People who want to film walks, gardens and family games need a small aircraft that they can carry in a coat pocket and fly within a minute. The product is a foldable camera quadcopter for beginners. It is flown from a handset and shows its picture on a phone. It opens and folds by hand, without tools or loose parts. It flies in dry, calm air, indoors and out, and must survive clumsy handling and hard landings. A damaged rotor blade must be replaceable at home with a small screwdriver. Clip-on rotor guards will be made later to suit the aircraft.

The maker is a toy factory that moulds plastics and assembles by hand. Its line has drivers for one screw diameter only, and no machine for winding or potting motors.

| Need | Target or limit |
|---|---|
| Volume | 100,000 a year |
| Mass ready to fly | 125 g at most, no payload |
| Folded size | 150 × 100 × 65 mm at most |
| Size in flight, rotors turning | 320 mm long, 300 mm wide at most |
| Flight | 0.12 h at a mean draw of 18 W |
| Battery | removable, 3.7 V nominal |
| Charging | Micro-USB B, 5 V, 0.5 A at most |
| Camera | 720p, tilted by hand from level to straight down |
| Recording | microSD card, 15 × 11 × 1 mm, changed without opening the body |
| Radio range | control 80 m, picture 40 m |
| Hand pushing an opened arm | 15 N sideways at its rotor's axis |
| Hard landing | 10 N upward at one point of ground contact |

# The design

**Lift first, then the fold**

Flight time and pocket size pull against each other, so I start with the rotors. At the 125 g limit, four 115 mm rotors sweep 0.042 m² and need at least 1.23^1.5 / √(2 × 1.2 × 0.042) = 4.3 W of ideal power. Rotors of 80 mm would stow more easily but need 115/80 times as much, 6.2 W, before any losses. I take 115 mm. With the rotor centres up to 78 mm from the centreline and 87 mm ahead of and behind the middle, the swept size is 289 × 271 mm.

Such a rotor can't stay rigid in the folded aircraft. On a pod stowed beside the tail, 48 mm behind the middle, and turned along the flank, it would reach 106 mm back and make the package 176 mm long. Each blade therefore swings on its own post, 6.4 mm from the rotor axis, and its spin throws it straight.

The arms are the next problem. From pivot to bumper they measure about 91 mm at the front and 83 mm at the rear. End to end along one flank that is 174 mm, again too long. I stack them instead. The front pods sit with their undersides 33 mm above the feet and swing back; the rear pods sit at 8.3 mm and swing forward beneath. The stack is tight: a stowed rear hub tops out at 32.6 mm, 0.9 mm under the front pivot's screw head. Its inner end reaches about 14 mm from the centreline, inside the flank, so the lower body has a window there for hub and blade. Only the front pods need legs. The rear arms fold first, because the front legs end up where the open rear arms stand.

**Turning a large rotor with a tiny motor**

I estimate 2.6 mN·m for each rotor at 6,600 rpm in hover at 111 g, still to be tested. A 7 × 16.6 mm coreless brushed motor gives 0.604 mN·m per ampere and has 0.8 Ω. Driving the rotor directly it would take 4.4 A and lose 3.5 V in its own winding, which leaves enough for only about 3,000 rpm. It needs a reduction.

An upright motor beside its gear would stand 16.6 mm high in a pod whose cap ends at 14.1 mm, and the stack has no room for that. So the motor lies in the arm, and a 9-tooth acetal pinion drives a 40-tooth nylon crown gear, 4.44 to 1. At 85% efficiency hover takes 2.6 / (0.604 × 4.44 × 0.85) + 0.07 = 1.2 A, and 1.26 A at the 116 g to which the battery brings the aircraft. The motor bears 1.3 A continuously in the rotor's wash, which gives 2.8 mN·m. Full throttle needs about 4.0 mN·m and 1.8 A, so it is for short climbs. The controller's 2.5 A limit allows 5.5 mN·m.

The crown gear sits on a hardened stainless shaft in two sintered bronze bushes. A collar on the shaft rests on the lower bush, so a push on the hub never reaches the teeth. The 0.2 mm of end float is all upward, out of mesh; the crown's teeth are therefore long, 1.15 modules above pitch. Two half-round cradles in the arm set the motor's height, and a foam pad on the cover presses the can into them. Vents above and outlets below let the wash past it.

**Hinges that hold without tools**

Each arm root is a closed sleeve on a 4 mm post, which is screwed into a socket below. A rubber ring of 1.5 mm cord in a 1.2 mm gap gives friction. At the open stop a pip on a sprung tongue clicks in behind the neck's wall; I expect about 1.3 N at the pod to release it.

The 15 N push is worst at the rear, where the stop is only 8.9 mm from the pivot: 15 × 71.7 / 8.9 = 121 N on the stop and 106 N on the post. Taken as held at its root and propped at its tip, the post sees 106 × 10.4 / 8 = 138 N·mm, about 21 MPa. The front arm has the larger moment in its neck, 15 × (79.4 − 14) = 981 N·mm; with 1.8 mm walls that is about 10 MPa. ABS yields near 40 MPa. All four sockets are round. Slots on the right, with 0.2 mm of room each way across the body, would take up moulding scatter but let the posts bend further before their tips are supported. A post at one end of its slot would have 0.4 mm to go. With ABS at 2,200 MPa, that would add 3 × 2,200 × 0.4 × 2 / 10.4² = 49 MPa, which makes about 70 MPa at the rear, and passes yield at the front too. In round sockets a scatter of 0.2 mm bends each post of a pair by 0.1 mm, which adds 12 MPa and makes about 33 MPa at the rear. I want this load tested.

Each leg hangs on a 1.5 mm steel pin. The heel lies just outboard of the pin, so a landing on the heel presses the leg's tang onto a rib in the pod. A sprung leaf holds the tang while the leg is down.

**Mouldings for 100,000 a year**

At this volume every plastic piece is injection moulded. Shells, arms, covers, hubs and battery case are ABS; the blades are PP, which bends in a strike. Walls are mostly 1.0 to 1.1 mm with 0.7° of draft, and the edges where mould halves shut on each other lean 3.2°. Each arm is a channel, open below and closed by a ribbed cover, so the drive goes in from below. The lower body needs slides in its flanks for the blade windows and the card slot. The rotor shaft is cold headed to form its collar, then knurled, hardened and ground on its journals. All 29 screws are 1.4 mm in diameter, in two lengths, and form their own threads.

**Battery, camera and wiring**

18 W for 0.12 h is 2.16 Wh, and a 3.7 V, 600 mAh pouch, 8 mm thick, would hold 2.22 Wh. But hover takes 5.4 A even at the 111 g that the aircraft would weigh with it, and 0.6 / 5.4 gives only 0.11 h. I take 750 mAh, 2.78 Wh, in a pouch of 20 × 42 × 10 mm. The extra 2 mm goes down into the hollow under the battery's bay, so the case grows no longer and the latch stays clear of the cell. The aircraft comes to about 116 g. Hover then takes 5.4 × 116 / 111 = 5.6 A and lasts at most 0.75 / 5.6 = 0.13 h. The cell lies 30 mm behind the middle to balance the camera and the wide nose. The 4 g that it weighs more than the smaller one move the centre of mass back by 4 × 30 / 116 = 1 mm, and the balance is still to be checked. Its case slides into the tail, latches there, and carries its own charger, which takes about 0.3 A from USB. At the controller's limit the pack gives 10.6 A through a 12 A connector.

The camera sits in a ball on two trunnions. Rubber rings hold its angle, and two horns stop it at level and at 90° down. Its ribbon leaves by a long window in the back, so the ball turns round it.

The flight board lies on the deck under the power button; the video board lies in the belly, where the card slot opens into a finger scoop. Control has its own 2.4 GHz radio, separate from the picture's Wi-Fi. Two leads run from each motor through the arm, round the pivot in a passage walled off from the post, and by a slack loop to the flight board. The nose lamps use a different plug series, so they can't be swapped with motors.

**Assembly and repair**

The arms are built first: cap, gear, motor, cover, hub, leg, blades. The video board and camera go into the lower body, then the rear arms and their hinge plate, the front arms, the deck and flight board, the nose trim, and last the top shell, screwed from below. The battery slides in at the end.

One screw from above frees a rotor's blades. A motor is harder to change: its arm's cover must come off, and its plug lies under the top shell.

**Check against the brief**

- Volume, 100,000 a year: moulded plastics and bought motors suit it, but mould cavities and hand assembly time have still to be worked out.
- Mass, 125 g: to be weighed. A tally of the pieces comes to about 116 g.
- Folded size, 150 × 100 × 65 mm: met. 70.2 + 64.5 = 135 mm long from the nose to the battery's tab, and 57 mm high with the legs down; up to about 90 mm wide with the legs up.
- Size in flight, 320 × 300 mm: met, 289 × 271 mm.
- Flight, 0.12 h at 18 W: the time isn't shown, the draw is missed. 0.75 / 5.6 gives 0.13 h, 8 minutes from a full cell, but only if it is emptied. 0.12 h takes 0.12 × 5.6 = 0.67 Ah, 90% of its rating, and its discharge curve at 5.6 A must confirm that. Hover takes 5.6 A, or 21 W. For 18 W, or 4.9 A, the aircraft must come down to about 100 g or get more efficient rotors. Whether a mean draw of 21 W will do instead is a question for the buyer.
- Battery: met, removable, 3.7 V.
- Charging, 0.5 A at most: met, about 0.3 A through Micro-USB B.
- Camera: met, 720p module, 0 to 90° between stops.
- Card: the 11.6 × 1.5 mm slot passes the 11 × 1 mm card, changed from the right flank with the arms open. Its holder on the video board isn't in the model yet.
- Radio range: to be tested.
- 15 N on an arm: not shown. The sum gives about 33 MPa in the rear posts where ABS yields near 40 MPa, but their roots are drawn sharp, and a notch factor of 40 / 33 = 1.2 reaches yield. The roots need a radius, and the peak stress there a sum, before the test.
- 10 N landing: to be tested. It bends the arm's hinge with about 0.8 N·m, at the front through the leg and at the rear through the pod, which touches down itself. A vertical load at the heel goes onto the stop. Near the sole's inner edge it has a lever of about 5.3 mm and makes 53 of the 60 mN·m or so that free the catch, and about 2 N sideways at the foot can fold the leg. The leaf's lip, 0.35 mm deep, must hold the tang more firmly, and the stress in necks and posts is to be calculated.
- Folding without tools or loose parts, and blade change with a small screwdriver: met.
- Flying within a minute: to be timed, from opening arms and legs to a picture on the phone.
- Rotor guards: every pod has a rail on each side for a guard to clip over; the fit is to be tested once the guards exist.
- Dry, calm air: suits the open vents. There are no seals, and the gears run dry.

The weak spot is lift. I estimate 165 g on a fresh cell and 145 g at half charge, so a 116 g aircraft has 1.4 and then 1.25 times its weight. That leaves room for gentle flying down to half charge and little more. The lift on a nearly empty cell, where a flight of 0.12 h ends, I have yet to work out. Hover also uses 2.6 × 116 / 111 = 2.7 of the 2.8 mN·m that each motor can sustain, so motor temperature is the first thing to measure. If it runs too hot, the aircraft needs a stronger motor or less mass.

design.py (build123d, millimetres) builds the pieces and their assembly, and ends with product, the parts list, where each made piece names the folder of its shop programs. Its other words: bodies: what moves as one, the first standing still; joins: how the copies of a body hold; joints: a tree, each at 0 in the pose drawn; after: joints that move first; holds_by: the pair that keeps a setting, or hand, or load; stops: copies that meet at the end of a range; couples: gears, screws, belts and cables; followers: pushed along until they touch; cables: drawn only; order: each copy with the way it comes from, and how far; show: about six seconds of the product at work; comes_out: pulls right out; limbs: a latch, tab or flap that bends as part of its piece; yearly: how many are made in a year; spec: the ratings, loads, sizes and flows of such a product; drives: what moves each axis; tools: tool points with their payload; balances: it walks, flies, swims or balances. Part 1 of 3:

FILE: design.py
"""Folding camera quadcopter. The nose points to -y, the left side is +x, and the origin lies under the middle of the rotors."""

import math
from functools import cache
from typing import NamedTuple

from build123d import *


# Mouldings and screws
WALL = 1.1
THIN = 1.0
DRAFT = 0.7
SHUT_OFF = 3.2  # lean of the edges along which a mould's halves shut on each other
INSIDE_R, ROOT_R = 0.5, 0.3  # in the inside corners of walls, and at the roots of ribs
PLAY = 0.1
SEAT = 0.05  # between pieces that lie on each other
PRESS = 0.02  # interference of plain metal in plastic; the knurl on it bridges the moulding's scatter
LEAD_IN = 0.3
SCREW_D, SCREW_L, SHORT_L = 1.4, 5, 4  # thread-forming pan-head screws
HEAD_D, HEAD_H = 2.7, 1.16
PILOT_D, PILOT_DEPTH, CLEAR_D = 1.1, 4.6, 1.6
DEEP_PILOT_D = 1.18  # at the mouth of a pilot that is deep enough to need draft
BOSS_D, WELL_D, TUBE_D = 3.4, 3.2, 5.2
RING_CORD, RING_GAP, ARM_CORD, ARM_GAP = 1.0, 0.75, 1.5, 1.2  # friction rings of 70 Shore A, squeezed by a quarter and a fifth
SLIT = 0.9  # round a sprung tongue
BLEND = 0.4

# Pod and beam of an arm: origin on the rotor axis at the pod's underside, the root toward -x
POD_R, POD_H, POD_BORE, POD_WAIST = 9.2, 11.6, 8.15, 5.9
BUMPER = [(-2, 0), (3, -8.5), (11.1, -5.1, 1), (11.9, 0, 20), (11.1, 5.1, 1), (3, 8.5)]
BUMPER_H = 6.0
LUG_D, LUG_Y, LUG_H, LUG_CORE = 3.8, 9.5, 6.7, 1.5  # the rails that a rotor guard clips over
RAIL_D, RAIL_Y, RAIL_H = 2.5, 9.4, 11.2
BEAM_HALF, BEAM_FOOT, BEAM_TOP, BEAM_KINK = 4.8, -2.0, 10.7, -16.0
VENT_FIRST, VENT_PITCH, VENT_COUNT, VENT_Y, VENT_L, VENT_W = -11.5, 4.2, 4, 1.9, 2.3, 1.4
ROOT_CORE_D, RIB_SLOT_W, STOP_RIB = 8.0, 2.4, 1.6  # the root's closed sleeve, and the rib behind its stop
PASSAGE_R, PASSAGE_W, PASSAGE_H, PASSAGE_TURN = 3.3, 1.0, 3.2, 20  # leads the motor's wires round the sleeve, walled off from the post
NECK_WALL = 1.8  # from behind the cover to the root
PIVOT_D, PIVOT_DRAFT, PIVOT_SINK, THRUST_D = 4.0, 0.5, 1.2, 8.0  # a post through the root is screwed into a socket in the pad under it
PLATE_FLOAT = 0.2  # more width in the hinge plate's screw holes, since the rear posts place the plate
PIP_W, PIP_LAND, PIP_LEAD = 1.8, 0.3, 25  # a detent's pip, and the angle of its lead-in
COVER_Z, COVER_END, COVER_RIB_Y, COVER_RIB_TOP, COVER_RIB_END = 0.3, -52.0, 3.05, 3.3, 6.6
COVER_TOP = COVER_Z + WALL
BEAM_SCREW = (-33, 0)
OUTLETS, OUTLET = (-20.2, -28.0), (4.7, 4.6)  # let the rotor's wash out round the motor


class Detent(NamedTuple):
    """A pip on a sprung tongue under the neck. It clicks in behind the neck's wall as the arm reaches its open stop"""
    along: float  # pivot to the pip, along that wall
    rise: float  # of the pip into the neck
    ramp: float  # of the face that holds
    tongue: tuple  # x and y of the left tongue, in the product


class Arm(NamedTuple):
    pivot: tuple  # of the left arm, in the product
    height: float  # of the pod's underside
    angle: float  # of the open left arm, from +x
    fold: float
    reach: float  # pivot to rotor, along the beam
    crank: float  # pivot off the beam's middle
    neck: tuple  # underside and top
    step: tuple  # where the beam ends: x, underside, top
    ramp: float  # length of the slopes from beam to neck
    skew: float  # of the step, in x for each unit of y
    bends: tuple  # where the -y and the +y side leave the beam for the root
    slot: float  # direction of the neck
    hub: float  # direction of the left rotor's hub
    stop: float  # pivot to where the open arm meets the body
    screw: tuple  # of the cover, in the bumper, clear of the crown gear's way out
    detent: Detent


FRONT = Arm((21.5, -31), 33.0, -42.3, 132.3, 79.4, 3.4, (4.0, 12.0), (-59.5, -1.1, 14.5), 2.8, 0, ((-66, -BEAM_HALF, 25), (-62, BEAM_HALF, 20)), -14, 52, 14.0, (8.6, 2.6),
            Detent(11.2, 0.45, 45, (24.5, 27.4, -43.1, -33.3)))
REAR = Arm((20.8, 41.6), 8.3, 36.5, -126.5, 71.7, -3.2, (4.0, 12.0), (-58.5, -1.7, 13.7), 2.6, -0.6, ((-61, -BEAM_HALF, 12), (-63, BEAM_HALF, 6)), 17, 124, 8.9, (9.0, 0),
           Detent(6.85, 0.65, 50, (13.0, 24.7, 46.6, 52.6)))

# Rotor drive: a 716 coreless motor lies under the vents and turns a crown gear
MOTOR_D, MOTOR_L, MOTOR_X, MOTOR_Z = 7.0, 16.6, -9.45, 5.9
MOTOR_SHAFT_D, MOTOR_SHAFT_L = 0.8, 4.2
CRADLES, SADDLES, MOTOR_NIP = (-13.6, -22.0), (-10.9, -23.7), 0.04  # the cover's saddles close the arm's cradles round the can
MOTOR_PAD, MOTOR_PAD_X = (4, 4, 1.5), -14.4  # foam on the cover, squeezed by a third, presses the can into both cradles and keeps it from turning
MODULE, PINION_TEETH, CROWN_TEETH, PRESSURE_ANGLE, SHIFT, BACKLASH = 0.3, 9, 40, 20, 0.35, 0.08
ADDENDUM, DEDENDUM = 0.95, 1.35  # of the pinion, in modules
CROWN_ADDENDUM, CROWN_DEDENDUM = 1.15, 1.25  # long tips, since the thrust lifts the crown gear by its end float
RATIO = CROWN_TEETH / PINION_TEETH
PINION_X, PINION_L = -8.2, 2.9
CROWN_INNER, CROWN_FULL, CROWN_OUTER, CROWN_RELIEF, CROWN_HUB_D = 5.8, 6.3, 7.0, 0.2, 3.6  # the teeth's tips are relieved toward the rim
CROWN_TIP = MOTOR_Z + MODULE * (PINION_TEETH / 2 + SHIFT - CROWN_ADDENDUM)
CROWN_ROOT = CROWN_TIP + (CROWN_ADDENDUM + CROWN_DEDENDUM) * MODULE
SHAFT_D, SHAFT_ENDS, SHAFT_CHAMFER = 1.5, (1.5, 17.9), 0.2
COLLAR_D, COLLAR_H, GEAR_SEAT_D, GEAR_SEAT_TOP = 2.4, 0.5, 1.6, 9.6  # the crown gear is pressed onto the collar, which rests on the lower bush
STUB_D, STUB_FOOT = 1.3, 14.6  # the hub's seat: its knurl, 1.4 over the crests, passes the upper bush
BUSH_BORE, BUSH_D, BUSH_L, FLANGE_D, FLANGE_H = 1.53, 3.0, 2.3, 4.0, 0.5
BUSH_BOSS_D, SHAFT_HOLE = 5.0, 2.0
LOWER_BUSH_Z, UPPER_BUSH_Z = 3.7, 10.9  # the faces that the flanges lie on
END_FLOAT = 0.2  # all of it upward, so that no push on the hub reaches the teeth
COLLAR_Z = LOWER_BUSH_Z + FLANGE_H
CROWN_HUB = (COLLAR_Z + COLLAR_H, UPPER_BUSH_Z - FLANGE_H - END_FLOAT)
CAP_TOP, CAP_RIM, CAP_SPIGOT, DOME_TOP, DOME_FOOT = 14.1, (7.1, 8.1), 10.2, 13.6, 12.1
CAP_WINDOW = [(3.2, -0.9, 0.6), (6.3, -3, 0.6), (7.2, 0, 6), (6.3, 3, 0.6), (3.2, 0.9, 0.6)]

# Hub and blades
STEM_D, STEM_FOOT, HUB_Z, HUB_L, HUB_W = 4.2, 13.9, 17.9, 19.8, 6.8
HUB_FLOOR, HUB_ROOF, HUB_TOP, HUB_HOLE = 19.5, 22.4, 24.3, 3.2
HUB_SEAT = HUB_ROOF - THIN  # one screw, sunk in the plate's hole, draws the plate onto this boss
BLADE_PIVOT, BLADE_POST_D, BLADE_ROOT_D = 6.4, 3.2, 7.2
BLADE_PLAN = [(0, -3), (3, -3.4, 4), (11.6, -7.6, 4), (51.2, 0, 2), (50.4, 7.7, 1), (8.6, 7.6, 5), (2.5, 3.3, 3), (0, 3)]
# distance from the pivot, middle of the chord (y, z), pitch, thickness
BLADE_ROWS = [(-5, 0, 20.95, 2, 1.9), (3, 0, 21.0, 6, 1.6), (11, 0, 20.9, 16, 1.2), (22, 1.1, 21.1, 16, 1.05), (37, 2.4, 21.5, 14, 1.0), (53, 3.9, 21.9, 11.5, 0.97)]  # blunt edges, which the melt can fill
BLADE_CAMBER_R, BLADE_SHEET_HALF, BLADE_FAIRING = 40, 11, (5.8, 9.4)
BLADE_FOLD = (-95, 95)

# Leg, in its arm's frame
LEG_X, LEG_LEAN, LEG_W, LEG_T = 2.3, 15.5, 8.0, 4.2  # its inner edge at the pivot's height, and its lean toward the body
LEG_PIVOT, KNUCKLE_R = (0.3, -1.72), 1.7  # inboard of the foot's heel, so that a landing presses the leg onto its stop
LEG_Y, LEG_CHANNEL_W, LEG_CHANNEL_DEPTH = -2.2, 1.8, 5.7
PIN_D, PIN_L, PIN_Y, PIN_KNURL, EAR_R = 1.5, 8, -1.6, 1.6, 1.9  # the leg's hinge pin, knurled at the end that goes in last
TOE_LIFT = 0.3  # the sole lies flat while the aircraft stands nose up
TANG_X, TANG_R, TANG_HALF, TANG_TOP = 7.6, 10.0, 1.15, 3.2  # a barbed tang on the leg's shoulder reaches up into the pod
CATCH_Z, CATCH_DEPTH, CATCH_RAMP, CATCH_L = 1.6, 0.35, 50, 1.6  # where a leaf of the cover holds it
LEAF_X, LEAF_T, LEAF_TOP = (BUSH_BOSS_D / 2, 9.6), 1.1, 3.5
LEAF_Y = LEG_Y + TANG_HALF + SEAT

# Body
NOSE_Y, SHOULDER_Y, TAIL_Y, END_Y = -70.2, -14.5, 46.0, 60.0
NOSE_HALF, NOSE_SPREAD, SHELL_CORNER, CROWN_SLOPE = 26.3, 0.02, 5.5, 0.042
ROOF = [(NOSE_Y - 1, 47.9), (-55, 49.0), (-35, 49.8), (-16, 49.6), (10, 47.5), (30, 44.7), (TAIL_Y + 1, 41.8)]
SEAM_Z, VISOR_Z, TAIL_SEAM_Z = 41.0, 45.2, 35.6
SLOT_Y = -46.6  # front edge of the front arms' slots, and their stop
SHOULDER_HALF, TAIL_HALF, FACET_LEAN, SHOULDER_SWEEP = 19.9, 15.3, 0.35, 0.47
BELLY_Z, PANEL_Z, PANEL_STEP, PANEL_END, FLARE_Y, WAIST_Y = 9.0, 28.0, 0.3, 28.3, -24.0, 32.0
FORE_HALF, CHEEK_HALF = 14.7, 15.4
WAIST = [(-58, CHEEK_HALF, CHEEK_HALF + 0.3), (FLARE_Y, FORE_HALF, FORE_HALF + 0.3), (SHOULDER_Y, 14.9, SHOULDER_HALF), (WAIST_Y, 16.1, 16.35)]  # y, half width above the panel and at the seam
WING_Z, WING_TOP, NOSE_FLOOR_Z, BAR_Z, BAR_HALF = 35.2, 36.7, 38.3, (40.7, 42.7), 16.8
LOBE_X, LOBE_INNER_R, LOBE_OUTER_R, RIM = 19.3, 3.2, 4.6, 1.6
CHEEK_Y = -55.5
CHEEK = [(CHEEK_Y, 21, 4), (-45, 19, 1), (-38, BELLY_Z, 2)]
WING = [(13, SLOT_Y - 1), (24.5, SLOT_Y - 1), (FRONT.detent.tongue[1], FRONT.detent.tongue[2]), (FRONT.detent.tongue[1], -31, 8), (25.8, -26, 4), (13, -25)]
SCOOP_Y, SCOOP_HALF, SCOOP_X, SCOOP_TOP, LUG_WINDOW_TOP = -29.7, 4.0, 12.6, 22.0, 15.6  # room for a folded rear pod's rail
BLADE_WINDOW = (-35.0, -9.0, 25.8, 33.0)  # y and z: takes a folded rear rotor's hub and inner blade
BAY_Z, BAY_HALF = 23.3, 12.2
TAIL_WALL = [(16.5, WAIST_Y - 0.2), (15.45, TAIL_Y)]  # beside the battery, above the bay's floor
BOX_Z, BOX_HALF, BOX_CORNER = 10.9, 16.5, 4.0  # the box under the tail, between the rear arms
BRACKET = [(13, 32.3), (18, 32.7), (24.2, 37.7), (24.2, 48.5), (22.2, 52.2), (19.5, 53.1), (13, 53.3)]
BRACKET_TOP, BRACKET_RIDGE = 29.0, 31.0
REAR_SLOT, REAR_PILLAR_X = (34.0, 49.7), 17.6
REAR_STOP = [(24.3, 55.0), (20.6, REAR_SLOT[1])]  # the face that the open arm's neck lies on
PLATE_T = 1.4
PLATE_PLAN = [(17.5, WAIST_Y + 0.2, 1), (24.2, 37.7, 1), (25.5, 41.6, 8), (REAR.detent.tongue[1], 45.5), (REAR.detent.tongue[1], 49.5, 2), (22.2, REAR.detent.tongue[3], 1), (BOX_HALF - 0.2, REAR.detent.tongue[3]), (BOX_HALF - 0.2, END_Y - 0.2, BOX_CORNER)]
PLATE_SCREW, NOSE_SCREW, DECK_SCREW, ROOF_SCREW = (9.5, 47), (20, -50.8), (10.4, 26.5), (0, 27.7)
DRIVER_HOLE = 4.0
BELLY_VENTS, BELLY_VENT = (-18, -14, -10, -6, 2, 6), (14, 1.4)
BUTTON_Y, BUTTON_R, BUTTON_SLIT, BUTTON_NECK, BUTTON_ROOT_Y, SYMBOL_R, SYMBOL_W, SYMBOL_DEPTH = -16.3, 4.2, 0.5, 2.0, -10.0, 2.6, 0.4, 0.3
LAMP_X, LAMP_Z, LENS_D, LENS_DOME = 21.6, 41.0, 3.3, 0.6
LAMP_D, LAMP_FLANGE, LAMP_L, LAMP_SOCKET_L = 3.0, 3.8, 5.16, 7.4  # a T-1 LED behind the flanged lens
LENS_TAB = (1.0, 0.4)  # width and reach of the tab that a lens is gated on; it lies in a slot of the socket, where the vestige stands free
TRIM_Y = NOSE_Y + WALL + PLAY
TRIM_TOP = 46.5  # a flat on the trim's crown, behind the rim, leaves the gate's vestige 0.5 of room under the roof

# Camera ball
BALL_Y, BALL_Z, BALL_R, BALL_FLAT = -50.0, 27.8, 14.6, 11.5
BALL_OPENING_R, CHIN_Y, TILT = 15.3, -41.0, 90
BEZEL, BEZEL_FRONT, BEZEL_STEPS, WINDOW_D = (11.6, 10.4, 2.0), 14.3, ((0.9, 0.4), (1.5, 1.2)), 7.2
BAND_HALF, BAND_SEAM = 5.9, (0.4, 0.2)  # the two seams under the bezel
AXLE_D, AXLE_END, CRADLE_X, CRADLE_END, PRONG_X = 3.0, 13.35, BALL_FLAT + RING_GAP, -45.3, 13.6
BALL_RING_D = 6  # of the shoulder that a friction ring is stretched on
HORN_X, HORN, HORN_END = 8.3, (1.4, 3.4), 16.7  # two horns on the back stop the tilt
RIBBON_WINDOW = (-4.0, 4.0, -3.0, 12.3)  # lets the ball turn round the ribbon's 6 wide neck, and passes its 12.5 wide end on edge
BALL_SCREW_R, BALL_SCREW_ANGLES = 10.7, (38, 218)
SENSOR_W, SENSOR_BACK, SENSOR_FRONT, BARREL_D, BARREL_FRONT = 8.0, 8.9, 12.0, 7.0, 13.3

# Deck, boards and battery
DECK_Z, DECK_HALF, DECK_ENDS, DECK_FOOT = 37.4, 13.2, (-35.3, 36.0), 18.5
DECK_TOP = DECK_Z + WALL
DECK_NOTCH = (5.0, -29.0)  # clear of the ribbon
CASE_LEAD, BAY_LEAD = (2.0, 1.0), (1.2, 0.6)  # run and rise of the ramps on the battery's nose, and on each edge that it meets
ROOF_SEAT = DECK_TOP + 0.2
BOARD_T, BOARD_CORNER, BOARD_HOLE = 0.8, 1.5, 1.6
FLIGHT_Z, FLIGHT_HALF, FLIGHT_ENDS, FLIGHT_SCREWS = 40.8, 12.3, (-36.0, 14.0), [(0, -25), (0, 8.5)]
FLIGHT_TOP = FLIGHT_Z + BOARD_T
VIDEO_Z, VIDEO_HALF, VIDEO_ENDS, VIDEO_SCREWS = 13.8, 11.0, (-29.0, 23.0), [(8, -17.5), (-8, 20)]
VIDEO_TOP = VIDEO_Z + BOARD_T
CARD_X, CARD_Y, CARD_Z, CARD_SLOT = -4.5, -13.5, VIDEO_TOP + 0.85, (11.6, 1.5)  # guides a microSD card, 11 x 1, into its holder
CARD_SCOOP_X, CARD_SCOOP_HALF, CARD_SCOOP_TOP = 12.3, 7.6, 23.5  # the card stands 1.9 proud in this finger scoop
FLOW_Y, FLOW_W, FLOW_H, FLOW_LENS_D = 15.0, 6.5, 3.0, 3.6
PLUG_PITCH, PLUG_DEPTH, PLUG_H = 1.25, 5.5, 3.5  # PicoBlade right-angle headers with their plugs
LAMP_PITCH, LAMP_PLUG_DEPTH, LAMP_PLUG_H, LAMP_PLUG_OUT = 1.0, 6.25, 2.9, 2.0  # JST SH side-entry headers with their plugs: no motor's plug fits them, and no lamp's a motor's header
LAMP_MOUTH_Y = FLIGHT_ENDS[0] + 0.7
MOTOR_PLUG_X, LAMP_PLUG_X, LINK_Y, VIDEO_LINK_X = 8.6, 2.9, -10.0, 7.5
SWITCH, SWITCH_Y, SWITCH_GAP, SWITCH_TRAVEL = (4.2, 3.2, 2.5), -17.5, 0.15, 0.2
ANTENNA_PAD, WIFI_Y, PLUG_Y = (-4.2, 6.6), 3.0, -5.7
BAROMETER, FOAM = (-8.5, -12.5), (5, 5, 3)
CASE_HALF, CASE_ENDS, CASE_Z, CASE_SEAM, CASE_TOP = 11.9, (-3.0, 60.5), BAY_Z + SEAT, 29.0, 37.2
CASE_TONGUES = ((8.2, 1.0), (55.0, 6.0))  # middle and length
CASE_TAIL = [(53, 40.2, 0.8), (TAIL_Y + 0.25, 41.2)]
CELL, CELL_Y, CELL_Z = (20, 42, 10), 30.0, 25.8  # 102040 pouch with its protection board
SOCKET, BLADE_PITCH, CONTACT, CONTACT_Z = (9, 6, 5), 4.0, (2.4, 0.6), 31.5
LATCH_HALF, LATCH_T, LATCH_ROOT, LATCH_BARB, LATCH_DEPTH, LATCH_END, LATCH_LIFT = 5.0, 1.65, 44.0, (54.7, 57.3), 0.9, 64.5, 5.2
LATCH_HOOK = (1.2, 2.2)  # the lip that a fingertip draws the battery by
GRIP_Y, GRIP_PITCH, GRIP_COUNT, GRIP_HALF = 54.6, 1.6, 3, 6.0  # thumb ribs on the tail's slope
CHARGE_Z, CHARGE_HALF, CHARGE_ENDS, CHARGE_CORNER = CASE_SEAM - BOARD_T, 10.65, (-1.8, 7.6), 0.6
SOCKET_Y = CASE_ENDS[0] + THIN + PLAY + SOCKET[1] / 2
USB, USB_MOUTH, USB_Y, USB_BORE = (5.0, 7.5, 2.5), 11.3, sum(CHARGE_ENDS) / 2, (3.5, 6.9, 1.85)  # Micro-USB B, hidden while the battery is in
CHARGE_LAMP, SENSE_PAD = (-6.5, 6.3), (-5.7, -0.4)

ADD, CUT, KEEP, LOOSE = Mode.ADD, Mode.SUBTRACT, Mode.INTERSECT, Mode.PRIVATE
SIDES = (1, -1)


# Sketches and features


def lean(height, draft=DRAFT):
    return height * math.tan(math.radians(draft))


def polar(r, angle, about=(0, 0)):
    return about[0] + r * math.cos(math.radians(angle)), about[1] + r * math.sin(math.radians(angle))


def sketch(points):
    """A face through corners (x, y) or (x, y, radius)."""
    if sum(a[0] * b[1] - a[1] * b[0] for a, b in zip(points, [*points[1:], points[0]])) < 0:
        points = points[::-1]
    spots, corners, edges = [Vector(*p[:2]) for p in points], [], []
    for k, (point, spot) in enumerate(zip(points, spots)):
        if len(point) == 2:
            corners.append((spot,))
            continue
        back, ahead = (spots[k - 1] - spot).normalized(), (spots[(k + 1) % len(spots)] - spot).normalized()
        half = math.acos(back.dot(ahead)) / 2
        run = point[2] / math.tan(half)
        corners.append((spot + back * run, spot + (back + ahead).normalized() * (point[2] / math.sin(half) - point[2]), spot + ahead * run))
    for corner, following in zip(corners, corners[1:] + corners[:1]):
        if len(corner) == 3:
            edges.append(Edge.make_three_point_arc(*corner))
        if (corner[-1] - following[0]).length > 1e-6:
            edges.append(Edge.make_line(corner[-1], following[0]))
    return Face(Wire(edges))


def handed(points, side):
    return [(side * x, *rest) for x, *rest in points]


def symmetric(points):
    """The corners of the +x half, completed by their mirror images."""
    return [*points, *handed([p for p in points if p[0]], -1)[::-1]]


def rectangle(x0, x1, y0, y1, radius=0):
    return sketch([(x, y, radius) if radius else (x, y) for x, y in ((x0, y0), (x1, y0), (x1, y1), (x0, y1))])


def centred(width, length, at=(0, 0), radius=0):
    return rectangle(at[0] - width / 2, at[0] + width / 2, at[1] - length / 2, at[1] + length / 2, radius)


def disc(d, at=(0, 0)):
    return Face(Wire.make_circle(d / 2, Plane((*at, 0))))


def inset(face, by):
    return Face(face.outer_wire().offset_2d(-by, kind=Kind.INTERSECTION))


def feature(body, mode):
    return body if mode == LOOSE else add(body, mode=mode)


def pad(face, start, end, draft=0, mode=ADD, plane=Plane.XY):
    """Extrudes a sketch along the plane's normal from start to end; with draft it narrows toward the end."""
    body = extrude(face, abs(end - start), dir=(0, 0, 1), taper=draft, mode=LOOSE).solid()
    return feature(plane.offset(start).location * (body if end > start else body.mirror(Plane.XY)), mode)


def post(at, d, start, end, draft=DRAFT, mode=ADD, plane=Plane.XY, tip=0):
    """A round boss or hole, d across at its start, with a lead-in chamfer of tip at its end."""
    way, r = math.copysign(1, end - start), d / 2 - lean(abs(end - start), draft)
    rim = [(r, end - way * tip), (r - tip, end)] if tip else [(r, end)]
    place = plane.location * Pos(*at)
    return revolve(place * (Plane.XZ * sketch([(0, start), (d / 2, start), *rim, (0, end)])), Axis.Z.located(place), mode=mode)


def bore(at, d, start, end, mouth=0.2, plane=Plane.XY, draft=0):
    """A cored hole with a chamfered mouth at its start."""
    way, place = math.copysign(mouth, end - start), plane.location * Pos(*at)
    profile = sketch([(0, start), (d / 2 + mouth, start), (d / 2, start + way), (d / 2 - lean(abs(end - start), draft), end), (0, end)])
    return revolve(place * (Plane.XZ * profile), Axis.Z.located(place), mode=CUT)


def creases(body):
    """The edges at which two faces of a body meet at an angle."""
    beside = {}
    for face in body.faces():
        for edge in face.edges():
            beside.setdefault(edge, []).append(face)
    return ShapeList(edge for edge, faces in beside.items() if faces[0].normal_at(edge @ 0.5).get_angle(faces[-1].normal_at(edge @ 0.5)) > 20)


def turned(points, mode=ADD):
    return revolve(Plane.XZ * sketch(points), Axis.Z, mode=mode)


def across(points, half=40, mode=ADD):
    """Extrudes a side view (y, z) to both sides."""
    return pad(sketch(points), -half, half, mode=mode, plane=Plane.YZ)


def station(y):
    """The cross-section plane (x, z) at y."""
    return Plane.XZ.offset(-y)


ALONG_Y = Plane((0, 0, 0), x_dir=(0, 0, 1), z_dir=(0, 1, 0))  # sketches are (z, x)


# Arms


def root_of(arm):
    return -arm.reach, arm.crank


def neck_normal(arm, way):
    """Direction that the neck's wall on the side way (of y) faces."""
    (x, y, _), root = arm.bends[way > 0], root_of(arm)
    dx, dy = x - root[0], y - root[1]
    return math.degrees(math.atan2(dy, dx) + way * math.acos(BEAM_HALF / math.hypot(dx, dy)))


def arm_plan(arm):
    """The beam, which cranks over to the round root."""
    first = neck_normal(arm, -1)
    turn = neck_normal(arm, 1) - 360 - first
    corners = [(*polar(BEAM_HALF / math.cos(math.radians(turn / 4)), first + turn * share, root_of(arm)), BEAM_HALF) for share in (0.25, 0.75)]
    return sketch([(0, -BEAM_HALF), arm.bends[0], *corners, arm.bends[1], (0, BEAM_HALF)])


def arm_place(arm, side):
    return Pos(side * arm.pivot[0], arm.pivot[1], arm.height) * Rot(0, 0, 90 + side * (arm.angle - 90)) * Pos(arm.reach, -side * arm.crank)


def arm_underside(arm, far=-110, near=20):
    x, low, _ = arm.step
    return [(near, 0), (BEAM_KINK, 0), (x, low), (x - arm.ramp, arm.neck[0]), (far, arm.neck[0])]


def arm_back(arm, wall=0, far=-110, near=20):
    x, _, high = arm.step
    slope = (high - BEAM_TOP) / (-POD_R - x)
    return [(far, arm.neck[1] - wall), (x - arm.ramp + wall / 2, arm.neck[1] - wall), (x + wall / 2, high - wall), (near, high - wall - slope * (near - x))]


def skewed(arm, points, half=20, mode=KEEP):
    """Extrudes a side view (x, z) across the arm, along its step."""
    way = Vector(arm.skew, 1, 0)
    return extrude(Pos(way * -half) * (Plane.XZ * sketch(points)), 2 * half * way.length, dir=way, mode=mode)


def at_root(arm, face):
    return Pos(*root_of(arm)) * Rot(0, 0, arm.slot) * face


def passage_y(x, r=PASSAGE_R):
    """The wire passage, where it runs straight toward its bend of radius r."""
    return r / math.cos(math.radians(PASSAGE_TURN)) - lean(abs(x), PASSAGE_TURN)


def wire_passage():
    """From the neck round one side of the sleeve."""
    inner, outer, end = PASSAGE_R - PASSAGE_W / 2, PASSAGE_R + PASSAGE_W / 2, -3.0
    bend = lambda r: (0, passage_y(0, r), r)
    return sketch([(4.6, passage_y(4.6, inner)), (4.6, passage_y(4.6, outer)), bend(outer), (end, passage_y(end, outer)), (end, passage_y(end, inner)), bend(inner)])


def wire_mouth():
    """Where the passage flares out through the root's back."""
    inner = PASSAGE_R - PASSAGE_W / 2 - 0.15
    return sketch([(-1.5, passage_y(1.5, inner + 0.3)), (-2.3, 5.3), (-5.9, 2.9), (-5.9, -0.8), (-4.2, passage_y(4.2, inner), 2.2), (-2.6, passage_y(2.6, inner))])


@cache
def arm_room(arm, rounded=True):
    """All that is hollow from below: beam, neck, wire passages and the pod's lower part."""
    walls = [at_root(arm, face) for face in (disc(ROOT_CORE_D), rectangle(-BEAM_HALF, 2.2, -2 * BEAM_HALF, 2 * BEAM_HALF), centred(STOP_RIB, 5 * BEAM_HALF, (arm.stop, 0)))]
    edge = [(0, BEAM_HALF - THIN), (COVER_END - 0.5, BEAM_HALF - THIN), (COVER_END - 4, BEAM_HALF - NECK_WALL - 0.3)]
    beam = sketch([*edge, *[(x, -y) for x, y in edge[::-1]]])
    channel = beam + inset(arm_plan(arm), NECK_WALL) - walls - rectangle(MOTOR_X + 1.5 * PLAY, 5, -10, 10)
    with BuildPart() as room:
        for cell in channel.faces():
            pad(cell, BEAM_FOOT, arm.step[2], DRAFT)
        skewed(arm, [(20, -5), (-110, -5), *arm_back(arm, THIN)])
        # The corners of the beam's channel and of the neck's cell; those at the stop's rib in the rear arm are too short to round
        short = lambda edge: arm is REAR and edge.center().X < arm.step[0] and edge in room.solids().sort_by(Axis.X)[-1].edges()
        if rounded:
            fillet(creases(room.part).filter_by(lambda edge: edge.center().Z > 0 and not short(edge)), INSIDE_R)
        post((0, 0), 2 * POD_BORE + 0.04, BEAM_FOOT, POD_WAIST)
        pad(inset(sketch(BUMPER), THIN), BEAM_FOOT + 1, BUMPER_H - THIN, DRAFT)
        pad(rectangle(MOTOR_X - 1, -5, THIN + PLAY - BEAM_HALF, BEAM_HALF - THIN - PLAY), BEAM_FOOT, COVER_RIB_TOP + PLAY)
        pad(sketch([(-2.2, 0), (2.2, 0), (2.1, MOTOR_Z + 2.05, 2), (-2.1, MOTOR_Z + 2.05, 2)]), MOTOR_X - 1, -7, plane=Plane.YZ)
        for face, draft in ((wire_passage(), DRAFT), (wire_mouth(), SHUT_OFF), (centred(STOP_RIB + 1, RIB_SLOT_W, (arm.stop, 0)), DRAFT)):
            pad(at_root(arm, face), arm.neck[0] - 0.5, arm.neck[0] + PASSAGE_H, draft)
    return room.part


@cache
def left_arm(arm):
    high = arm.neck[1]
    with BuildPart() as part:
        pad(arm_plan(arm), BEAM_FOOT, arm.step[2] + 1, DRAFT)
        skewed(arm, arm_underside(arm) + arm_back(arm))
        back = part.faces().filter_by(lambda face: face.normal_at().Z > 0.9).sort_by(Axis.X)[-1]
        fillet(back.edges().filter_by(lambda edge: edge.length > 3 * BEAM_HALF), BLEND)
        post((0, 0), 2 * POD_R, 0, POD_H)
        bumper = pad(sketch(BUMPER), 0, BUMPER_H, DRAFT, LOOSE)
        add(bumper.fillet(BLEND, bumper.faces().sort_by(Axis.Z)[-1].edges()))
        for side in SIDES:
            for d, y, height in ((LUG_D, LUG_Y, LUG_H), (RAIL_D, RAIL_Y, RAIL_H)):
                tip = side * (y + d / 2)
                pad(sketch([(-d / 2, side * 7), (d / 2, side * 7), (d / 2, tip, d / 2 - 0.1), (-d / 2, tip, d / 2 - 0.1)]), 0, height, DRAFT)
            post((0, side * (LUG_Y + 0.1)), LUG_CORE, 0, LUG_H - 2, mode=CUT)
        add(arm_room(arm), mode=CUT)
        post((0, 0), 2 * POD_BORE - 0.12, POD_H, POD_WAIST - 0.5, mode=CUT)
        # What the cover lies on: a boss in the bumper, and a boss and two ledges in the beam; a rib stops the leg's tang
        x, y = arm.screw
        half, wall = BOSS_D / 2, BUMPER[2][0] - 0.15
        pad(sketch([(x - half, y - half, 1.6), (wall, y - half), (wall, y + half), (x - half, y + half, 1.6)]), POD_WAIST, COVER_TOP, DRAFT)
        bore(arm.screw, PILOT_D, COVER_TOP, POD_WAIST - THIN)
        post(BEAM_SCREW, BOSS_D + 0.3, roof_of(arm, BEAM_SCREW[0]) - THIN / 2, COVER_TOP)
        bore(BEAM_SCREW, DEEP_PILOT_D, COVER_TOP, roof_of(arm, BEAM_SCREW[0]) - 2.2, draft=0.55)
        for side in SIDES:
            pad(centred(THIN + 0.3, 1.8, (COVER_END + 3, side * (BEAM_HALF - 1.4))), roof_of(arm, COVER_END + 3) - THIN / 2, COVER_RIB_TOP + SEAT, DRAFT)
        if arm is FRONT:
            pad(rectangle(TANG_X - 0.3, wall, LEG_Y - 0.7, LEG_Y + 0.7), POD_WAIST, TANG_TOP + 0.02, DRAFT)
        # Upper half of the motor's cradle, and its back stop
        for x in CRADLES:
            pad(centred(THIN + 0.1, 2 * BEAM_HALF - THIN, (x, 0)), roof_of(arm, x) - THIN / 2, MOTOR_Z - 0.3, DRAFT)
        pad(disc(MOTOR_D, (0, MOTOR_Z)) + rectangle(-MOTOR_D / 2, MOTOR_D / 2, MOTOR_Z - 1, MOTOR_Z), MOTOR_X - 1, MOTOR_X - MOTOR_L, mode=CUT, plane=Plane.YZ)
        x = MOTOR_X - MOTOR_L - 0.8
        pad(centred(THIN + 0.1, 2 * BEAM_HALF - THIN, (x, 0)), roof_of(arm, x) - THIN / 2, MOTOR_Z + 2, DRAFT)
        for vent in vents(arm):
            pad(*vent, mode=CUT)
        bore(root_of(arm), PIVOT_D + PLAY, high, arm.neck[0], draft=PIVOT_DRAFT)
    return part.part


def roof_of(arm, x):
    """Height of the beam's top at x."""
    return BEAM_TOP + (arm.step[2] - BEAM_TOP) * (-POD_R - x) / (-POD_R - arm.step[0])


def vents(arm):
    """Two rows of slots over the motor: sketch, bottom and top of each."""
    places = [VENT_FIRST - k * VENT_PITCH for k in range(VENT_COUNT)]
    return [(centred(VENT_L, VENT_W, (x, side * VENT_Y), VENT_W / 2), roof_of(arm, x) - THIN - 0.4, roof_of(arm, x) + 0.5) for x in places for side in SIDES]


def make_front_left_arm():
    return left_arm(FRONT)


def make_rear_left_arm():
    return left_arm(REAR)


def make_front_right_arm():
    with BuildPart() as part:
        mirror(left_arm(FRONT), Plane.XZ)
    return part.part


def make_rear_right_arm():
    with BuildPart() as part:
        mirror(left_arm(REAR), Plane.XZ)
    return part.part


@cache
def cover(arm):
    """Closes an arm from below. It carries the lower bush, the motor's pad, and the saddles that back the motor in its cradle."""
    half = BEAM_HALF - THIN - 0.2
    with BuildPart() as part:
        pad(sketch([(0, -half), (0, half), (COVER_END, half, 1), (COVER_END, -half, 1)]), COVER_Z, COVER_TOP)
        pad(disc(2 * POD_BORE - 0.3), COVER_Z, COVER_TOP)
        pad(inset(sketch(BUMPER), THIN + 0.15), COVER_Z, COVER_TOP)
        for side in SIDES:
            pad(rectangle(COVER_END + 1.5, COVER_RIB_END, side * COVER_RIB_Y - WALL / 2, side * COVER_RIB_Y + WALL / 2), COVER_TOP, COVER_RIB_TOP)
        saddle = rectangle(-COVER_RIB_Y, COVER_RIB_Y, COVER_TOP, COVER_RIB_TOP) - disc(MOTOR_D, (0, MOTOR_Z + MOTOR_NIP))
        for x in SADDLES:
            pad(saddle, x - WALL / 2, x + WALL / 2, plane=Plane.YZ)
        post((0, 0), BUSH_BOSS_D + 0.2, COVER_TOP, LOWER_BUSH_Z)
        bore((0, 0), BUSH_D - PRESS, LOWER_BUSH_Z, LOWER_BUSH_Z - BUSH_L + FLANGE_H - PLAY)
        post((0, 0), SHAFT_HOLE, COVER_Z, LOWER_BUSH_Z, 0, CUT)
        for x in OUTLETS:
            pad(centred(*OUTLET, (x, 0), 0.8), COVER_Z, COVER_TOP, mode=CUT)
        for at in (arm.screw, BEAM_SCREW):
            post(at, CLEAR_D, COVER_Z, COVER_TOP, 0, CUT)
    return part.part


def make_rear_cover():
    return cover(REAR)


def catch_rise(depth=CATCH_DEPTH):
    """Height of the ramp on which the leaf holds the leg's tang."""
    return depth / math.tan(math.radians(CATCH_RAMP))


@cache
def make_front_left_cover():
    """With a fork for the leg, a pocket for its friction ring, and a leaf whose lip holds the leg's tang while it is down."""
    x, z = LEG_PIVOT
    (root, tip), guide, pocket = LEAF_X, LEG_Y - TANG_HALF - SEAT, PIN_D / 2 + RING_CORD + SEAT
    ear = lambda half, corner: sketch([(x - half - 0.1, COVER_Z), (x - half, z - EAR_R, corner), (x + half, z - EAR_R, corner), (x + half + 0.1, COVER_Z)])
    with BuildPart() as part:
        add(cover(FRONT))
        pad(rectangle(root + 0.2, tip + 2, LEAF_Y - SLIT, LEAF_Y + LEAF_T + SLIT - PLAY) + rectangle(TANG_X - 0.5, tip + 2, guide, LEAF_Y), COVER_Z, COVER_TOP, mode=CUT)
        pad(rectangle(COVER_RIB_END - 1, tip - 0.1, guide - THIN, guide), COVER_TOP, COVER_RIB_TOP)
        pad(rectangle(root - 0.3, tip, LEAF_Y, LEAF_Y + LEAF_T), COVER_Z, LEAF_TOP, DRAFT)
        pad(sketch([(LEAF_Y + PLAY, COVER_Z), (LEAF_Y + PLAY, CATCH_Z + catch_rise(CATCH_DEPTH + PLAY)), (LEAF_Y - CATCH_DEPTH, CATCH_Z), (LEAF_Y - CATCH_DEPTH, COVER_Z)]), tip - CATCH_L, tip - SEAT, plane=Plane.YZ)
        for side, face in zip(SIDES, (ear(EAR_R, EAR_R - 0.1), ear(pocket + THIN, 0.4))):
            pad(face, side * (LEG_T / 2 + SEAT / 2) - LEG_Y, side * PIN_L / 2 - PIN_Y, plane=Plane.XZ)
        # The pocket is open below for the ring, and above for an anvil under the rotor's shaft
        seat = disc(2 * pocket, LEG_PIVOT) + rectangle(x - pocket, x + pocket, z - EAR_R - 1, z) + rectangle(-SHAFT_HOLE / 2, SHAFT_HOLE / 2, z, COVER_Z)
        pad(seat, -LEG_Y - LEG_T / 2, -LEG_Y - LEG_T / 2 - RING_GAP, mode=CUT, plane=Plane.XZ)
        bore(LEG_PIVOT, PIN_D - PRESS, -PIN_L / 2 - PIN_Y, PIN_L / 2 - PIN_Y, plane=Plane.XZ)
    return part.part


def make_front_right_cover():
    with BuildPart() as part:
        mirror(make_front_left_cover(), Plane.XZ)
    return part.part


@cache
def make_pod_cap():
    """A ring on four domed spokes, which carries the upper bush."""
    inner, outer = CAP_RIM
    skirt, spigot, boss = POD_R - lean(POD_H) - 0.03, POD_BORE - 0.1, BUSH_BOSS_D / 2
    with BuildPart() as part:
        turned([(SHAFT_HOLE / 2, DOME_TOP), (4.2, DOME_TOP, 8), (inner - 0.1, DOME_FOOT), (inner, CAP_TOP, 0.2), (outer + 0.15, CAP_TOP, 0.3), (skirt, POD_H + 0.3), (skirt - 0.15, POD_H),
                (spigot, POD_H), (spigot, CAP_SPIGOT + LEAD_IN), (spigot - LEAD_IN, CAP_SPIGOT), (spigot - THIN, CAP_SPIGOT), (spigot - THIN - 0.05, DOME_FOOT - 1.15), (3.9, DOME_TOP - THIN),
                (boss, DOME_TOP - THIN), (boss, UPPER_BUSH_Z), (SHAFT_HOLE / 2, UPPER_BUSH_Z)])
        bore((0, 0), BUSH_D - PRESS, UPPER_BUSH_Z, UPPER_BUSH_Z + BUSH_L - FLANGE_H)
        for angle in range(45, 360, 90):
            pad(Rot(0, 0, angle) * sketch(CAP_WINDOW), CAP_SPIGOT, CAP_TOP, mode=CUT)
    return part.part


def leg_frame():
    """x across the leg from its inner edge, y up along it, origin beside the pivot."""
    return Pos(LEG_X, LEG_PIVOT[1]) * Rot(0, 0, -LEG_LEAN)


def leg_channel():
    """The slot along the leg's inner edge: its mouth and its floor."""
    place, mouth = Plane.XZ.location * leg_frame() * Plane.YZ.location, rectangle(-30.6, -3.6, -LEG_CHANNEL_W / 2, LEG_CHANNEL_W / 2, 0.5)
    return [place * mouth, Pos(LEG_CHANNEL_DEPTH, 0) * place * inset(mouth, lean(LEG_CHANNEL_DEPTH, 1))]


@cache
def make_leg():
    x, z = LEG_PIVOT
    top, foot, slant = z + KNUCKLE_R, -FRONT.height, math.radians(LEG_LEAN)
    edge = lambda off, height: (LEG_X + off / math.cos(slant) + (height - z) * math.tan(slant), height)
    knuckle = [(x - KNUCKLE_R, top, KNUCKLE_R), (x - KNUCKLE_R, z - KNUCKLE_R, KNUCKLE_R), (*edge(0, z - KNUCKLE_R), 0.8)]
    barb = CATCH_Z + catch_rise() + 0.02
    with BuildPart() as tang:
        neck = TANG_HALF - CATCH_DEPTH
        pad(sketch(symmetric([(neck, top - 0.5), (neck, barb - catch_rise()), (TANG_HALF, barb), (TANG_HALF, barb + 0.3), (neck - 0.1, TANG_TOP)])), TANG_X, x + TANG_R, plane=Plane.YZ)
        pad(disc(2 * TANG_R, LEG_PIVOT), -LEG_T, LEG_T, mode=KEEP, plane=Plane.XZ)
    with BuildPart() as part:
        pad(sketch([*knuckle, (*edge(0, foot + TOE_LIFT), 1), (*edge(LEG_W, foot), 0.8), (*edge(LEG_W, top), 0.7)]), -LEG_T / 2, LEG_T / 2, plane=Plane.XZ)
        fillet(part.faces().filter_by(Plane.XZ).edges(), 0.5)
        add(tang.part)
        loft(leg_channel(), ruled=True, mode=CUT)
        bore(LEG_PIVOT, PIN_D + 1.5 * PLAY, LEG_T / 2, -LEG_T / 2, plane=Plane.XZ)
    return part.part


@cache
def make_leg_pin():
    with BuildPart() as part:
        Cylinder(PIN_D / 2, PIN_L, align=(Align.CENTER, Align.CENTER, Align.MIN))
        chamfer(part.edges().filter_by(GeomType.CIRCLE), SHAFT_CHAMFER)
    return part.part

# Rotor drive


def half_tooth(r):
    """Half the angle that a pinion tooth spans at radius r, and the pressure angle there."""
    alpha = math.radians(PRESSURE_ANGLE)
    here = math.acos(min(1, MODULE * PINION_TEETH / 2 * math.cos(alpha) / r))
    return (math.pi / 2 + 2 * SHIFT * math.tan(alpha)) / PINION_TEETH + math.tan(alpha) - alpha - math.tan(here) + here, here


@cache
def make_pinion():
    """Along z, with a gap between two teeth on +y."""
    pitch = MODULE * PINION_TEETH / 2
    root, base, tip = pitch - (DEDENDUM - SHIFT) * MODULE, pitch * math.cos(math.radians(PRESSURE_ANGLE)), pitch + (ADDENDUM + SHIFT) * MODULE
    with BuildPart() as part:
        with BuildSketch():
            with BuildLine():
                for k in range(PINION_TEETH):
                    middle = 90 + (k + 0.5) * 360 / PINION_TEETH
                    flank = lambda way, at: [polar(r, at + way * math.degrees(half_tooth(r)[0])) for r in (root, base, (base + tip) / 2, tip)]
                    rising, falling, following = flank(-1, middle), flank(1, middle), flank(-1, middle + 360 / PINION_TEETH)
                    Line(*rising[:2])
                    ThreePointArc(*rising[1:])
                    Line(rising[-1], falling[-1])
                    ThreePointArc(*falling[1:])
                    Polyline(falling[1], falling[0], following[0])
            make_face()
        extrude(amount=PINION_L)
        bore((0, 0), MOTOR_SHAFT_D - PRESS, 0, PINION_L, 0.1)
    return part.part


def crown_tooth(radius, relief=0):
    """A face gear's tooth where it is cut at that radius: a rack tooth whose flanks lean more further out."""
    rolling = radius / RATIO
    half, angle = half_tooth(rolling)
    width = lambda z: rolling * (math.pi / PINION_TEETH - half) - BACKLASH / 2 + (z - MOTOR_Z - rolling) * math.tan(angle)
    return Plane.YZ.offset(radius) * sketch(symmetric([(width(z), z) for z in (CROWN_TIP + relief, CROWN_ROOT)]))


@cache
def make_crown_gear():
    low, high = CROWN_HUB
    hole, hub, rim = (GEAR_SEAT_D - PRESS) / 2, CROWN_HUB_D / 2, CROWN_OUTER + 0.05
    with BuildPart() as part:
        turned([(hole + 0.15, low), (hub, low), (hub, CROWN_ROOT, 0.3), (rim, CROWN_ROOT), (rim, CROWN_ROOT + THIN), (hub, CROWN_ROOT + THIN, 0.3), (hub, high), (hole + 0.15, high), (hole, high - 0.15), (hole, low + 0.15)])
        tooth = loft([crown_tooth(CROWN_INNER), crown_tooth(CROWN_FULL), crown_tooth(CROWN_OUTER, CROWN_RELIEF)], ruled=True, mode=LOOSE)
        with PolarLocations(0, CROWN_TEETH):
            add(tooth)
    return part.part


def shaft_profile(stock=0):
    """Radius and height of the shaft's corners, with grinding stock on its two journals."""
    (low, high), journal, seat, stub, collar = SHAFT_ENDS, SHAFT_D / 2 + stock, GEAR_SEAT_D / 2, STUB_D / 2, COLLAR_D / 2
    return [(0, low), (SHAFT_D / 2 - SHAFT_CHAMFER, low), (journal, low + SHAFT_CHAMFER + stock), (journal, COLLAR_Z), (collar, COLLAR_Z), (collar, CROWN_HUB[0]), (seat, CROWN_HUB[0]),
            (seat, GEAR_SEAT_TOP - SHAFT_CHAMFER), (journal, GEAR_SEAT_TOP), (journal, STUB_FOOT - SHAFT_CHAMFER), (stub, STUB_FOOT), (stub, high - SHAFT_CHAMFER), (stub - SHAFT_CHAMFER, high), (0, high)]


@cache
def make_rotor_shaft():
    with BuildPart() as part:
        turned(shaft_profile())
    return part.part


@cache
def make_hub():
    with BuildPart() as part:
        pad(centred(HUB_L, HUB_W, radius=HUB_W / 2), HUB_Z, HUB_FLOOR)
        fillet(part.faces().sort_by(Axis.Z)[0].edges(), 0.3)
        post((0, 0), STEM_D, HUB_Z, STEM_FOOT, tip=0.2)
        post((0, 0), STEM_D, HUB_FLOOR, HUB_SEAT)
        bore((0, 0), STUB_D - PRESS, STEM_FOOT, SHAFT_ENDS[1], 0.1)
        post((0, 0), SHAFT_D + SEAT, STEM_FOOT, STUB_FOOT, 0, CUT, tip=(SHAFT_D + SEAT - STUB_D) / 2)
        bore((0, 0), SHAFT_D + SEAT, STEM_FOOT, STEM_FOOT + LEAD_IN + PLAY, LEAD_IN)
        bore((0, 0), PILOT_D, HUB_SEAT, SHAFT_ENDS[1], 0.15)
        for side in SIDES:
            bore((side * BLADE_PIVOT, 0), BLADE_POST_D + PLAY, HUB_FLOOR, HUB_Z)
    return part.part


@cache
def make_hub_plate():
    """Its two posts pass through the blades into the hub, which they are driven by."""
    with BuildPart() as part:
        pad(centred(HUB_L, HUB_W, radius=HUB_W / 2), HUB_ROOF, HUB_TOP)
        fillet(part.faces().sort_by(Axis.Z)[-1].edges(), 0.3)
        post((0, 0), HUB_HOLE + 1.8, HUB_ROOF + 0.5, HUB_SEAT, 0)
        post((0, 0), HUB_HOLE, HUB_TOP, HUB_ROOF, 0, CUT)
        post((0, 0), CLEAR_D, HUB_SEAT, HUB_ROOF, 0, CUT)
        for side in SIDES:
            post((side * BLADE_PIVOT, 0), BLADE_POST_D, HUB_ROOF, HUB_Z + PLAY, 0, tip=0.2)
            post((side * BLADE_PIVOT, 0), 1.2, HUB_Z, HUB_ROOF, 0, CUT)
    return part.part


def camber_line(row, lift):
    """Three points (y, z) across the blade's sheet, lifted off its middle."""
    _, y, z, pitch, _ = row
    return [(y + off, z + lift + lean(off, pitch) - off**2 / (2 * BLADE_CAMBER_R)) for off in (-BLADE_SHEET_HALF, 0, BLADE_SHEET_HALF)]


def blade_section(row, below, above):
    upper, lower = camber_line(row, above), camber_line(row, -below)
    edges = [Edge.make_three_point_arc(*upper), Edge.make_line(upper[2], lower[2]), Edge.make_three_point_arc(*lower[::-1]), Edge.make_line(lower[0], upper[0])]
    return Plane.YZ.offset(row[0]) * Face(Wire(edges))


@cache
def make_blade_a():
    """For the rotors that turn anticlockwise: along +x from its pivot, the leading edge toward +y."""
    low, high = HUB_FLOOR + PLAY, HUB_ROOF - PLAY
    with BuildPart() as fairing:
        turned([(0, high - SEAT), (BLADE_FAIRING[0], high - SEAT, 3.5), (BLADE_FAIRING[1], low - 1.5), (0, low - 1.5)])
        loft([blade_section(row, 0, 5) for row in BLADE_ROWS], mode=KEEP)
    with BuildPart() as part:
        loft([blade_section(row, row[4] / 2, row[4] / 2) for row in BLADE_ROWS])
        add(fairing.part)
        pad(sketch(BLADE_PLAN), 10, 30, mode=KEEP)
        post((0, 0), BLADE_ROOT_D, low, high, 0)
        post((0, 0), BLADE_POST_D + 2 * PLAY, low - 1, high + 1, 0, CUT)
    return part.part


@cache
def make_blade_b():
    with BuildPart() as part:
        mirror(make_blade_a(), Plane.XZ)
    return part.part


# Top shell


def nose_half(y):
    return NOSE_HALF + NOSE_SPREAD * (y - NOSE_Y)


def seam_z(y):
    """Height of the seam along the tail."""
    return VISOR_Z + (TAIL_SEAM_Z - VISOR_Z) * (y - SHOULDER_Y) / (TAIL_Y - SHOULDER_Y)


def facet_x(y, z):
    """The sloping facet along the tail."""
    return SHOULDER_HALF + (TAIL_HALF - SHOULDER_HALF) * (y - SHOULDER_Y) / (TAIL_Y - SHOULDER_Y) - FACET_LEAN * (z - seam_z(y))


def roof_corners(y, top, wall):
    """The +x half of the roof: its round corner and its crown."""
    half, apex = nose_half(y) - wall, top - wall + 0.35
    return [(half - lean(6), apex - CROWN_SLOPE * half, SHELL_CORNER - wall), (0, apex, 400)]


def tail_cut(z, wall):
    """What is cut from the side of the roof behind the shoulder, at height z."""
    sweep = lambda x: SHOULDER_Y - 1.2 * wall - SHOULDER_SWEEP * (x - SHOULDER_HALF + 1.5)
    x = facet_x(SHOULDER_Y, z) - 1.07 * wall
    x = facet_x(sweep(x), z) - 1.07 * wall
    return [(x, sweep(x)), (facet_x(TAIL_Y + 4, z) - 1.07 * wall, TAIL_Y + 4), (35, TAIL_Y + 4), (35, sweep(35))]


TOP_SEAM = [(NOSE_Y, SEAM_Z), (SLOT_Y + PLAY - lean(VISOR_Z - SEAM_Z, SHUT_OFF), SEAM_Z), (SLOT_Y + PLAY, VISOR_Z), (SHOULDER_Y, VISOR_Z), (TAIL_Y, TAIL_SEAM_Z)]


@cache
def top_skin(wall=0):
    """The top shell as a solid; with a wall, the room inside it."""
    with BuildPart() as skin:
        loft([station(y) * sketch(symmetric([(nose_half(y) - wall + lean(SEAM_Z - 30), 30), *roof_corners(y, top, wall)])) for y, top in ROOF])
        for side in SIDES:
            loft([Plane.XY.offset(z) * sketch(handed(tail_cut(z, wall), side)) for z in (29, 52)], ruled=True, mode=CUT)
        below = [(NOSE_Y + wall - lean(SEAM_Z - 32), 32), (TAIL_Y - wall + lean(TAIL_SEAM_Z - 32), 32)] if wall else TOP_SEAM
        across([*below, (TAIL_Y - wall - lean(52 - TAIL_SEAM_Z), 52), (NOSE_Y + wall + lean(52 - SEAM_Z), 52)], mode=KEEP)
        if not wall:
            fillet(skin.faces().sort_by(Axis.Y)[0].edges().filter_by(lambda edge: edge.center().Z > SEAM_Z + PLAY), BLEND)
    return skin.part


def nose_window():
    """The recess in the nose, which shows the trim."""
    return sketch(symmetric([(BAR_HALF + 0.8, BAR_Z[1]), (LOBE_X + 1, WING_Z + RIM, LOBE_INNER_R - 1.4), (NOSE_HALF - RIM, WING_Z + RIM, LOBE_OUTER_R - RIM), *roof_corners(NOSE_Y, ROOF[0][1], RIM)]))


def button_slit():
    """The cut that frees the power button's tongue."""
    tongue = lambda more: disc(2 * (BUTTON_R + more), (0, BUTTON_Y)) + rectangle(-BUTTON_NECK - more, BUTTON_NECK + more, BUTTON_Y, BUTTON_ROOT_Y + (0 if more else 1))
    return tongue(BUTTON_SLIT) - tongue(0)


def bay_ramp(y, z, up):
    """Side view of the lead-in on an edge of the battery's bay at y, z: on its roof if up is 1, on its floor if -1."""
    run, rise = BAY_LEAD
    return [(y - run, z), (y + run, z), (y + run, z + up * rise), (y, z + up * rise)]


def ring_seat(arm):
    """Height of the face that presses an arm's friction ring."""
    return arm.height + arm.neck[1] + ARM_GAP


def post_foot(arm):
    return arm.height + arm.neck[0] - PIVOT_SINK


def pivot_post(arm, side):
    """Goes through the ring and the root. Screwed into its socket, its length sets the ring's squeeze."""
    at = side * arm.pivot[0], arm.pivot[1]
    post(at, PIVOT_D + SEAT, ring_seat(arm), post_foot(arm), PIVOT_DRAFT, tip=0.2)
    bore(at, DEEP_PILOT_D, post_foot(arm), post_foot(arm) + PILOT_DEPTH, draft=0.55)


@cache
def make_top_shell():
    socket_z, (x, y), (boss_x, boss_y) = ring_seat(FRONT), FRONT.pivot, NOSE_SCREW
    with BuildPart() as ribs:
        # Two ribs tie the pivots to each other, over the motors' plugs; one runs forward from each pivot to a screw, and one stops the camera's horns
        tie = sketch(symmetric([(x, 51), (x, socket_z + PLAY), (x - 3.4, socket_z + PLAY), (x - 7, FLIGHT_TOP + PLUG_H + 0.2)]))
        for off in (-2.5, 2.5):
            add(pad(centred(2 * boss_x + 1, WALL + 0.2, (0, y + off)), 51, FLIGHT_TOP, DRAFT, LOOSE) & pad(tie, -y - 5, -y + 5, mode=LOOSE, plane=Plane.XZ))
        for side in SIDES:
            pad(centred(WALL + 0.1, y - 2.5 - boss_y, (side * boss_x, (y - 2.5 + boss_y) / 2)), 51, VISOR_Z + 0.3, DRAFT)
        pad(centred(2 * HORN_X + HORN[0] + 0.6, 1.4, (0, BALL_Y - HORN[1] / 2 - 0.65)), 51, BALL_Z + BALL_R + 0.5, DRAFT)
    with BuildPart() as inside:
        for side in SIDES:
            pad(sketch(handed([(x - 3.6, y - 3.6, 3.4), (x + 6, y - 3.6), (x + 6, y + 3.6), (x - 3.6, y + 3.6, 3.4)], side)), socket_z, 51)
            post((side * boss_x, boss_y), BOSS_D + 0.3, 51, SEAM_Z - 1)
            # Over the arm's slot: a rib behind the pivot, and a thick edge ahead of it and behind. A gusset ties the stop to the screw
            pad(centred(WALL + 0.1, SHOULDER_Y - y - 3.5, (side * boss_x, (y + 3.5 + SHOULDER_Y) / 2)), 51, VISOR_Z + 0.3, DRAFT)
            for near, far in ((y - 3.5, SLOT_Y - 1), (y + 3.5, SHOULDER_Y)):
                pad(sketch(handed([(23.6, far), (x + 7, far), (x + 7, near), (24.4, near)], side)), 51, VISOR_Z - 1, DRAFT)
            pad(centred(5.5, WALL + 0.2, (side * (boss_x + 2.5), SLOT_Y + 3.6)), 51, VISOR_Z + 0.3, DRAFT)
            pad(sketch(handed([(boss_x, boss_y - 0.9), (x + 7, SLOT_Y - 1.2), (x + 7, SLOT_Y + 0.6), (boss_x + 4.5, SLOT_Y - 0.9), (boss_x, boss_y + 1.1)], side)), 51, SEAM_Z - 1, DRAFT)
            pad(centred(THIN + 0.1, 3, (side * 10, TRIM_Y + WALL + PLAY + 1.5)), 51, BAR_Z[1] + 1, DRAFT)
        post(ROOF_SCREW, BOSS_D + 0.3, 51, ROOF_SEAT + THIN)
    with BuildPart() as room:
        add(top_skin(WALL))
        fillet(creases(room.part).filter_by(lambda edge: edge.center().Z > TAIL_SEAM_Z and edge.center().Y > SLOT_Y), INSIDE_R)
        fillet(creases(room.part).filter_by(lambda edge: edge.center().Z > TAIL_SEAM_Z), ROOT_R)  # behind the nose's rim, clear of the trim
        add(ribs.part, mode=CUT)
        fillet(room.edges(Select.NEW), ROOT_R)
        add(inside.part, mode=CUT)
    with BuildPart() as symbol:
        ring = disc(2 * SYMBOL_R + SYMBOL_W, (0, BUTTON_Y)) - disc(2 * SYMBOL_R - SYMBOL_W, (0, BUTTON_Y)) - centred(3.2, 4, (0, BUTTON_Y + 2.5))
        for face in (ring, rectangle(-SYMBOL_W / 2, SYMBOL_W / 2, BUTTON_Y - 0.6, BUTTON_Y + SYMBOL_R + 0.4)):
            pad(face, 47, 51)
        add(Pos(0, 0, -SYMBOL_DEPTH) * top_skin(), mode=CUT)
    with BuildPart() as part:
        add(top_skin())
        add(room.part, mode=CUT)
        pad(nose_window(), -NOSE_Y + 1, -NOSE_Y - WALL - 0.2, mode=CUT, plane=Plane.XZ)
        pad(rectangle(-BAR_HALF - 2, BAR_HALF + 2, NOSE_Y - 1, NOSE_Y + WALL + 0.2), SEAM_Z - 1, BAR_Z[1] + 0.5, mode=CUT)
        pad(centred(2 * BAY_HALF, 3, (0, TAIL_Y - 0.5)), TAIL_SEAM_Z - 1, DECK_Z, mode=CUT)
        across(bay_ramp(TAIL_Y, DECK_Z, 1), BAY_HALF, CUT)
        pad(button_slit(), 47.5, 51, mode=CUT)
        add(symbol.part, mode=CUT)
        post((0, SWITCH_Y), 2.2, ROOF[3][1] - WALL / 2, FLIGHT_TOP + SWITCH[2] + SWITCH_GAP)
        for side in SIDES:
            pad(centred(2 * WALL, 2.2, (side * boss_x, y - 2.5)), VISOR_Z, socket_z, mode=CUT)  # room for the friction ring
            pivot_post(FRONT, side)
            # A finger between each lamp's legs keeps lamp and lens in their socket
            pad(centred(2.0, 2.0, (side * LAMP_X, TRIM_Y + LAMP_SOCKET_L + 1.0)), ROOF[0][1] - 0.5, LAMP_Z - 1, DRAFT)
            post((side * boss_x, boss_y), BOSS_D - 0.1, SEAM_Z + 1, DECK_TOP)
            bore((side * boss_x, boss_y), DEEP_PILOT_D, DECK_TOP, ROOF[1][1] - 1.8, draft=0.55)
        bore(ROOF_SCREW, PILOT_D, ROOF_SEAT + THIN, ROOF_SEAT + SHORT_L + 0.6)
    return part.part
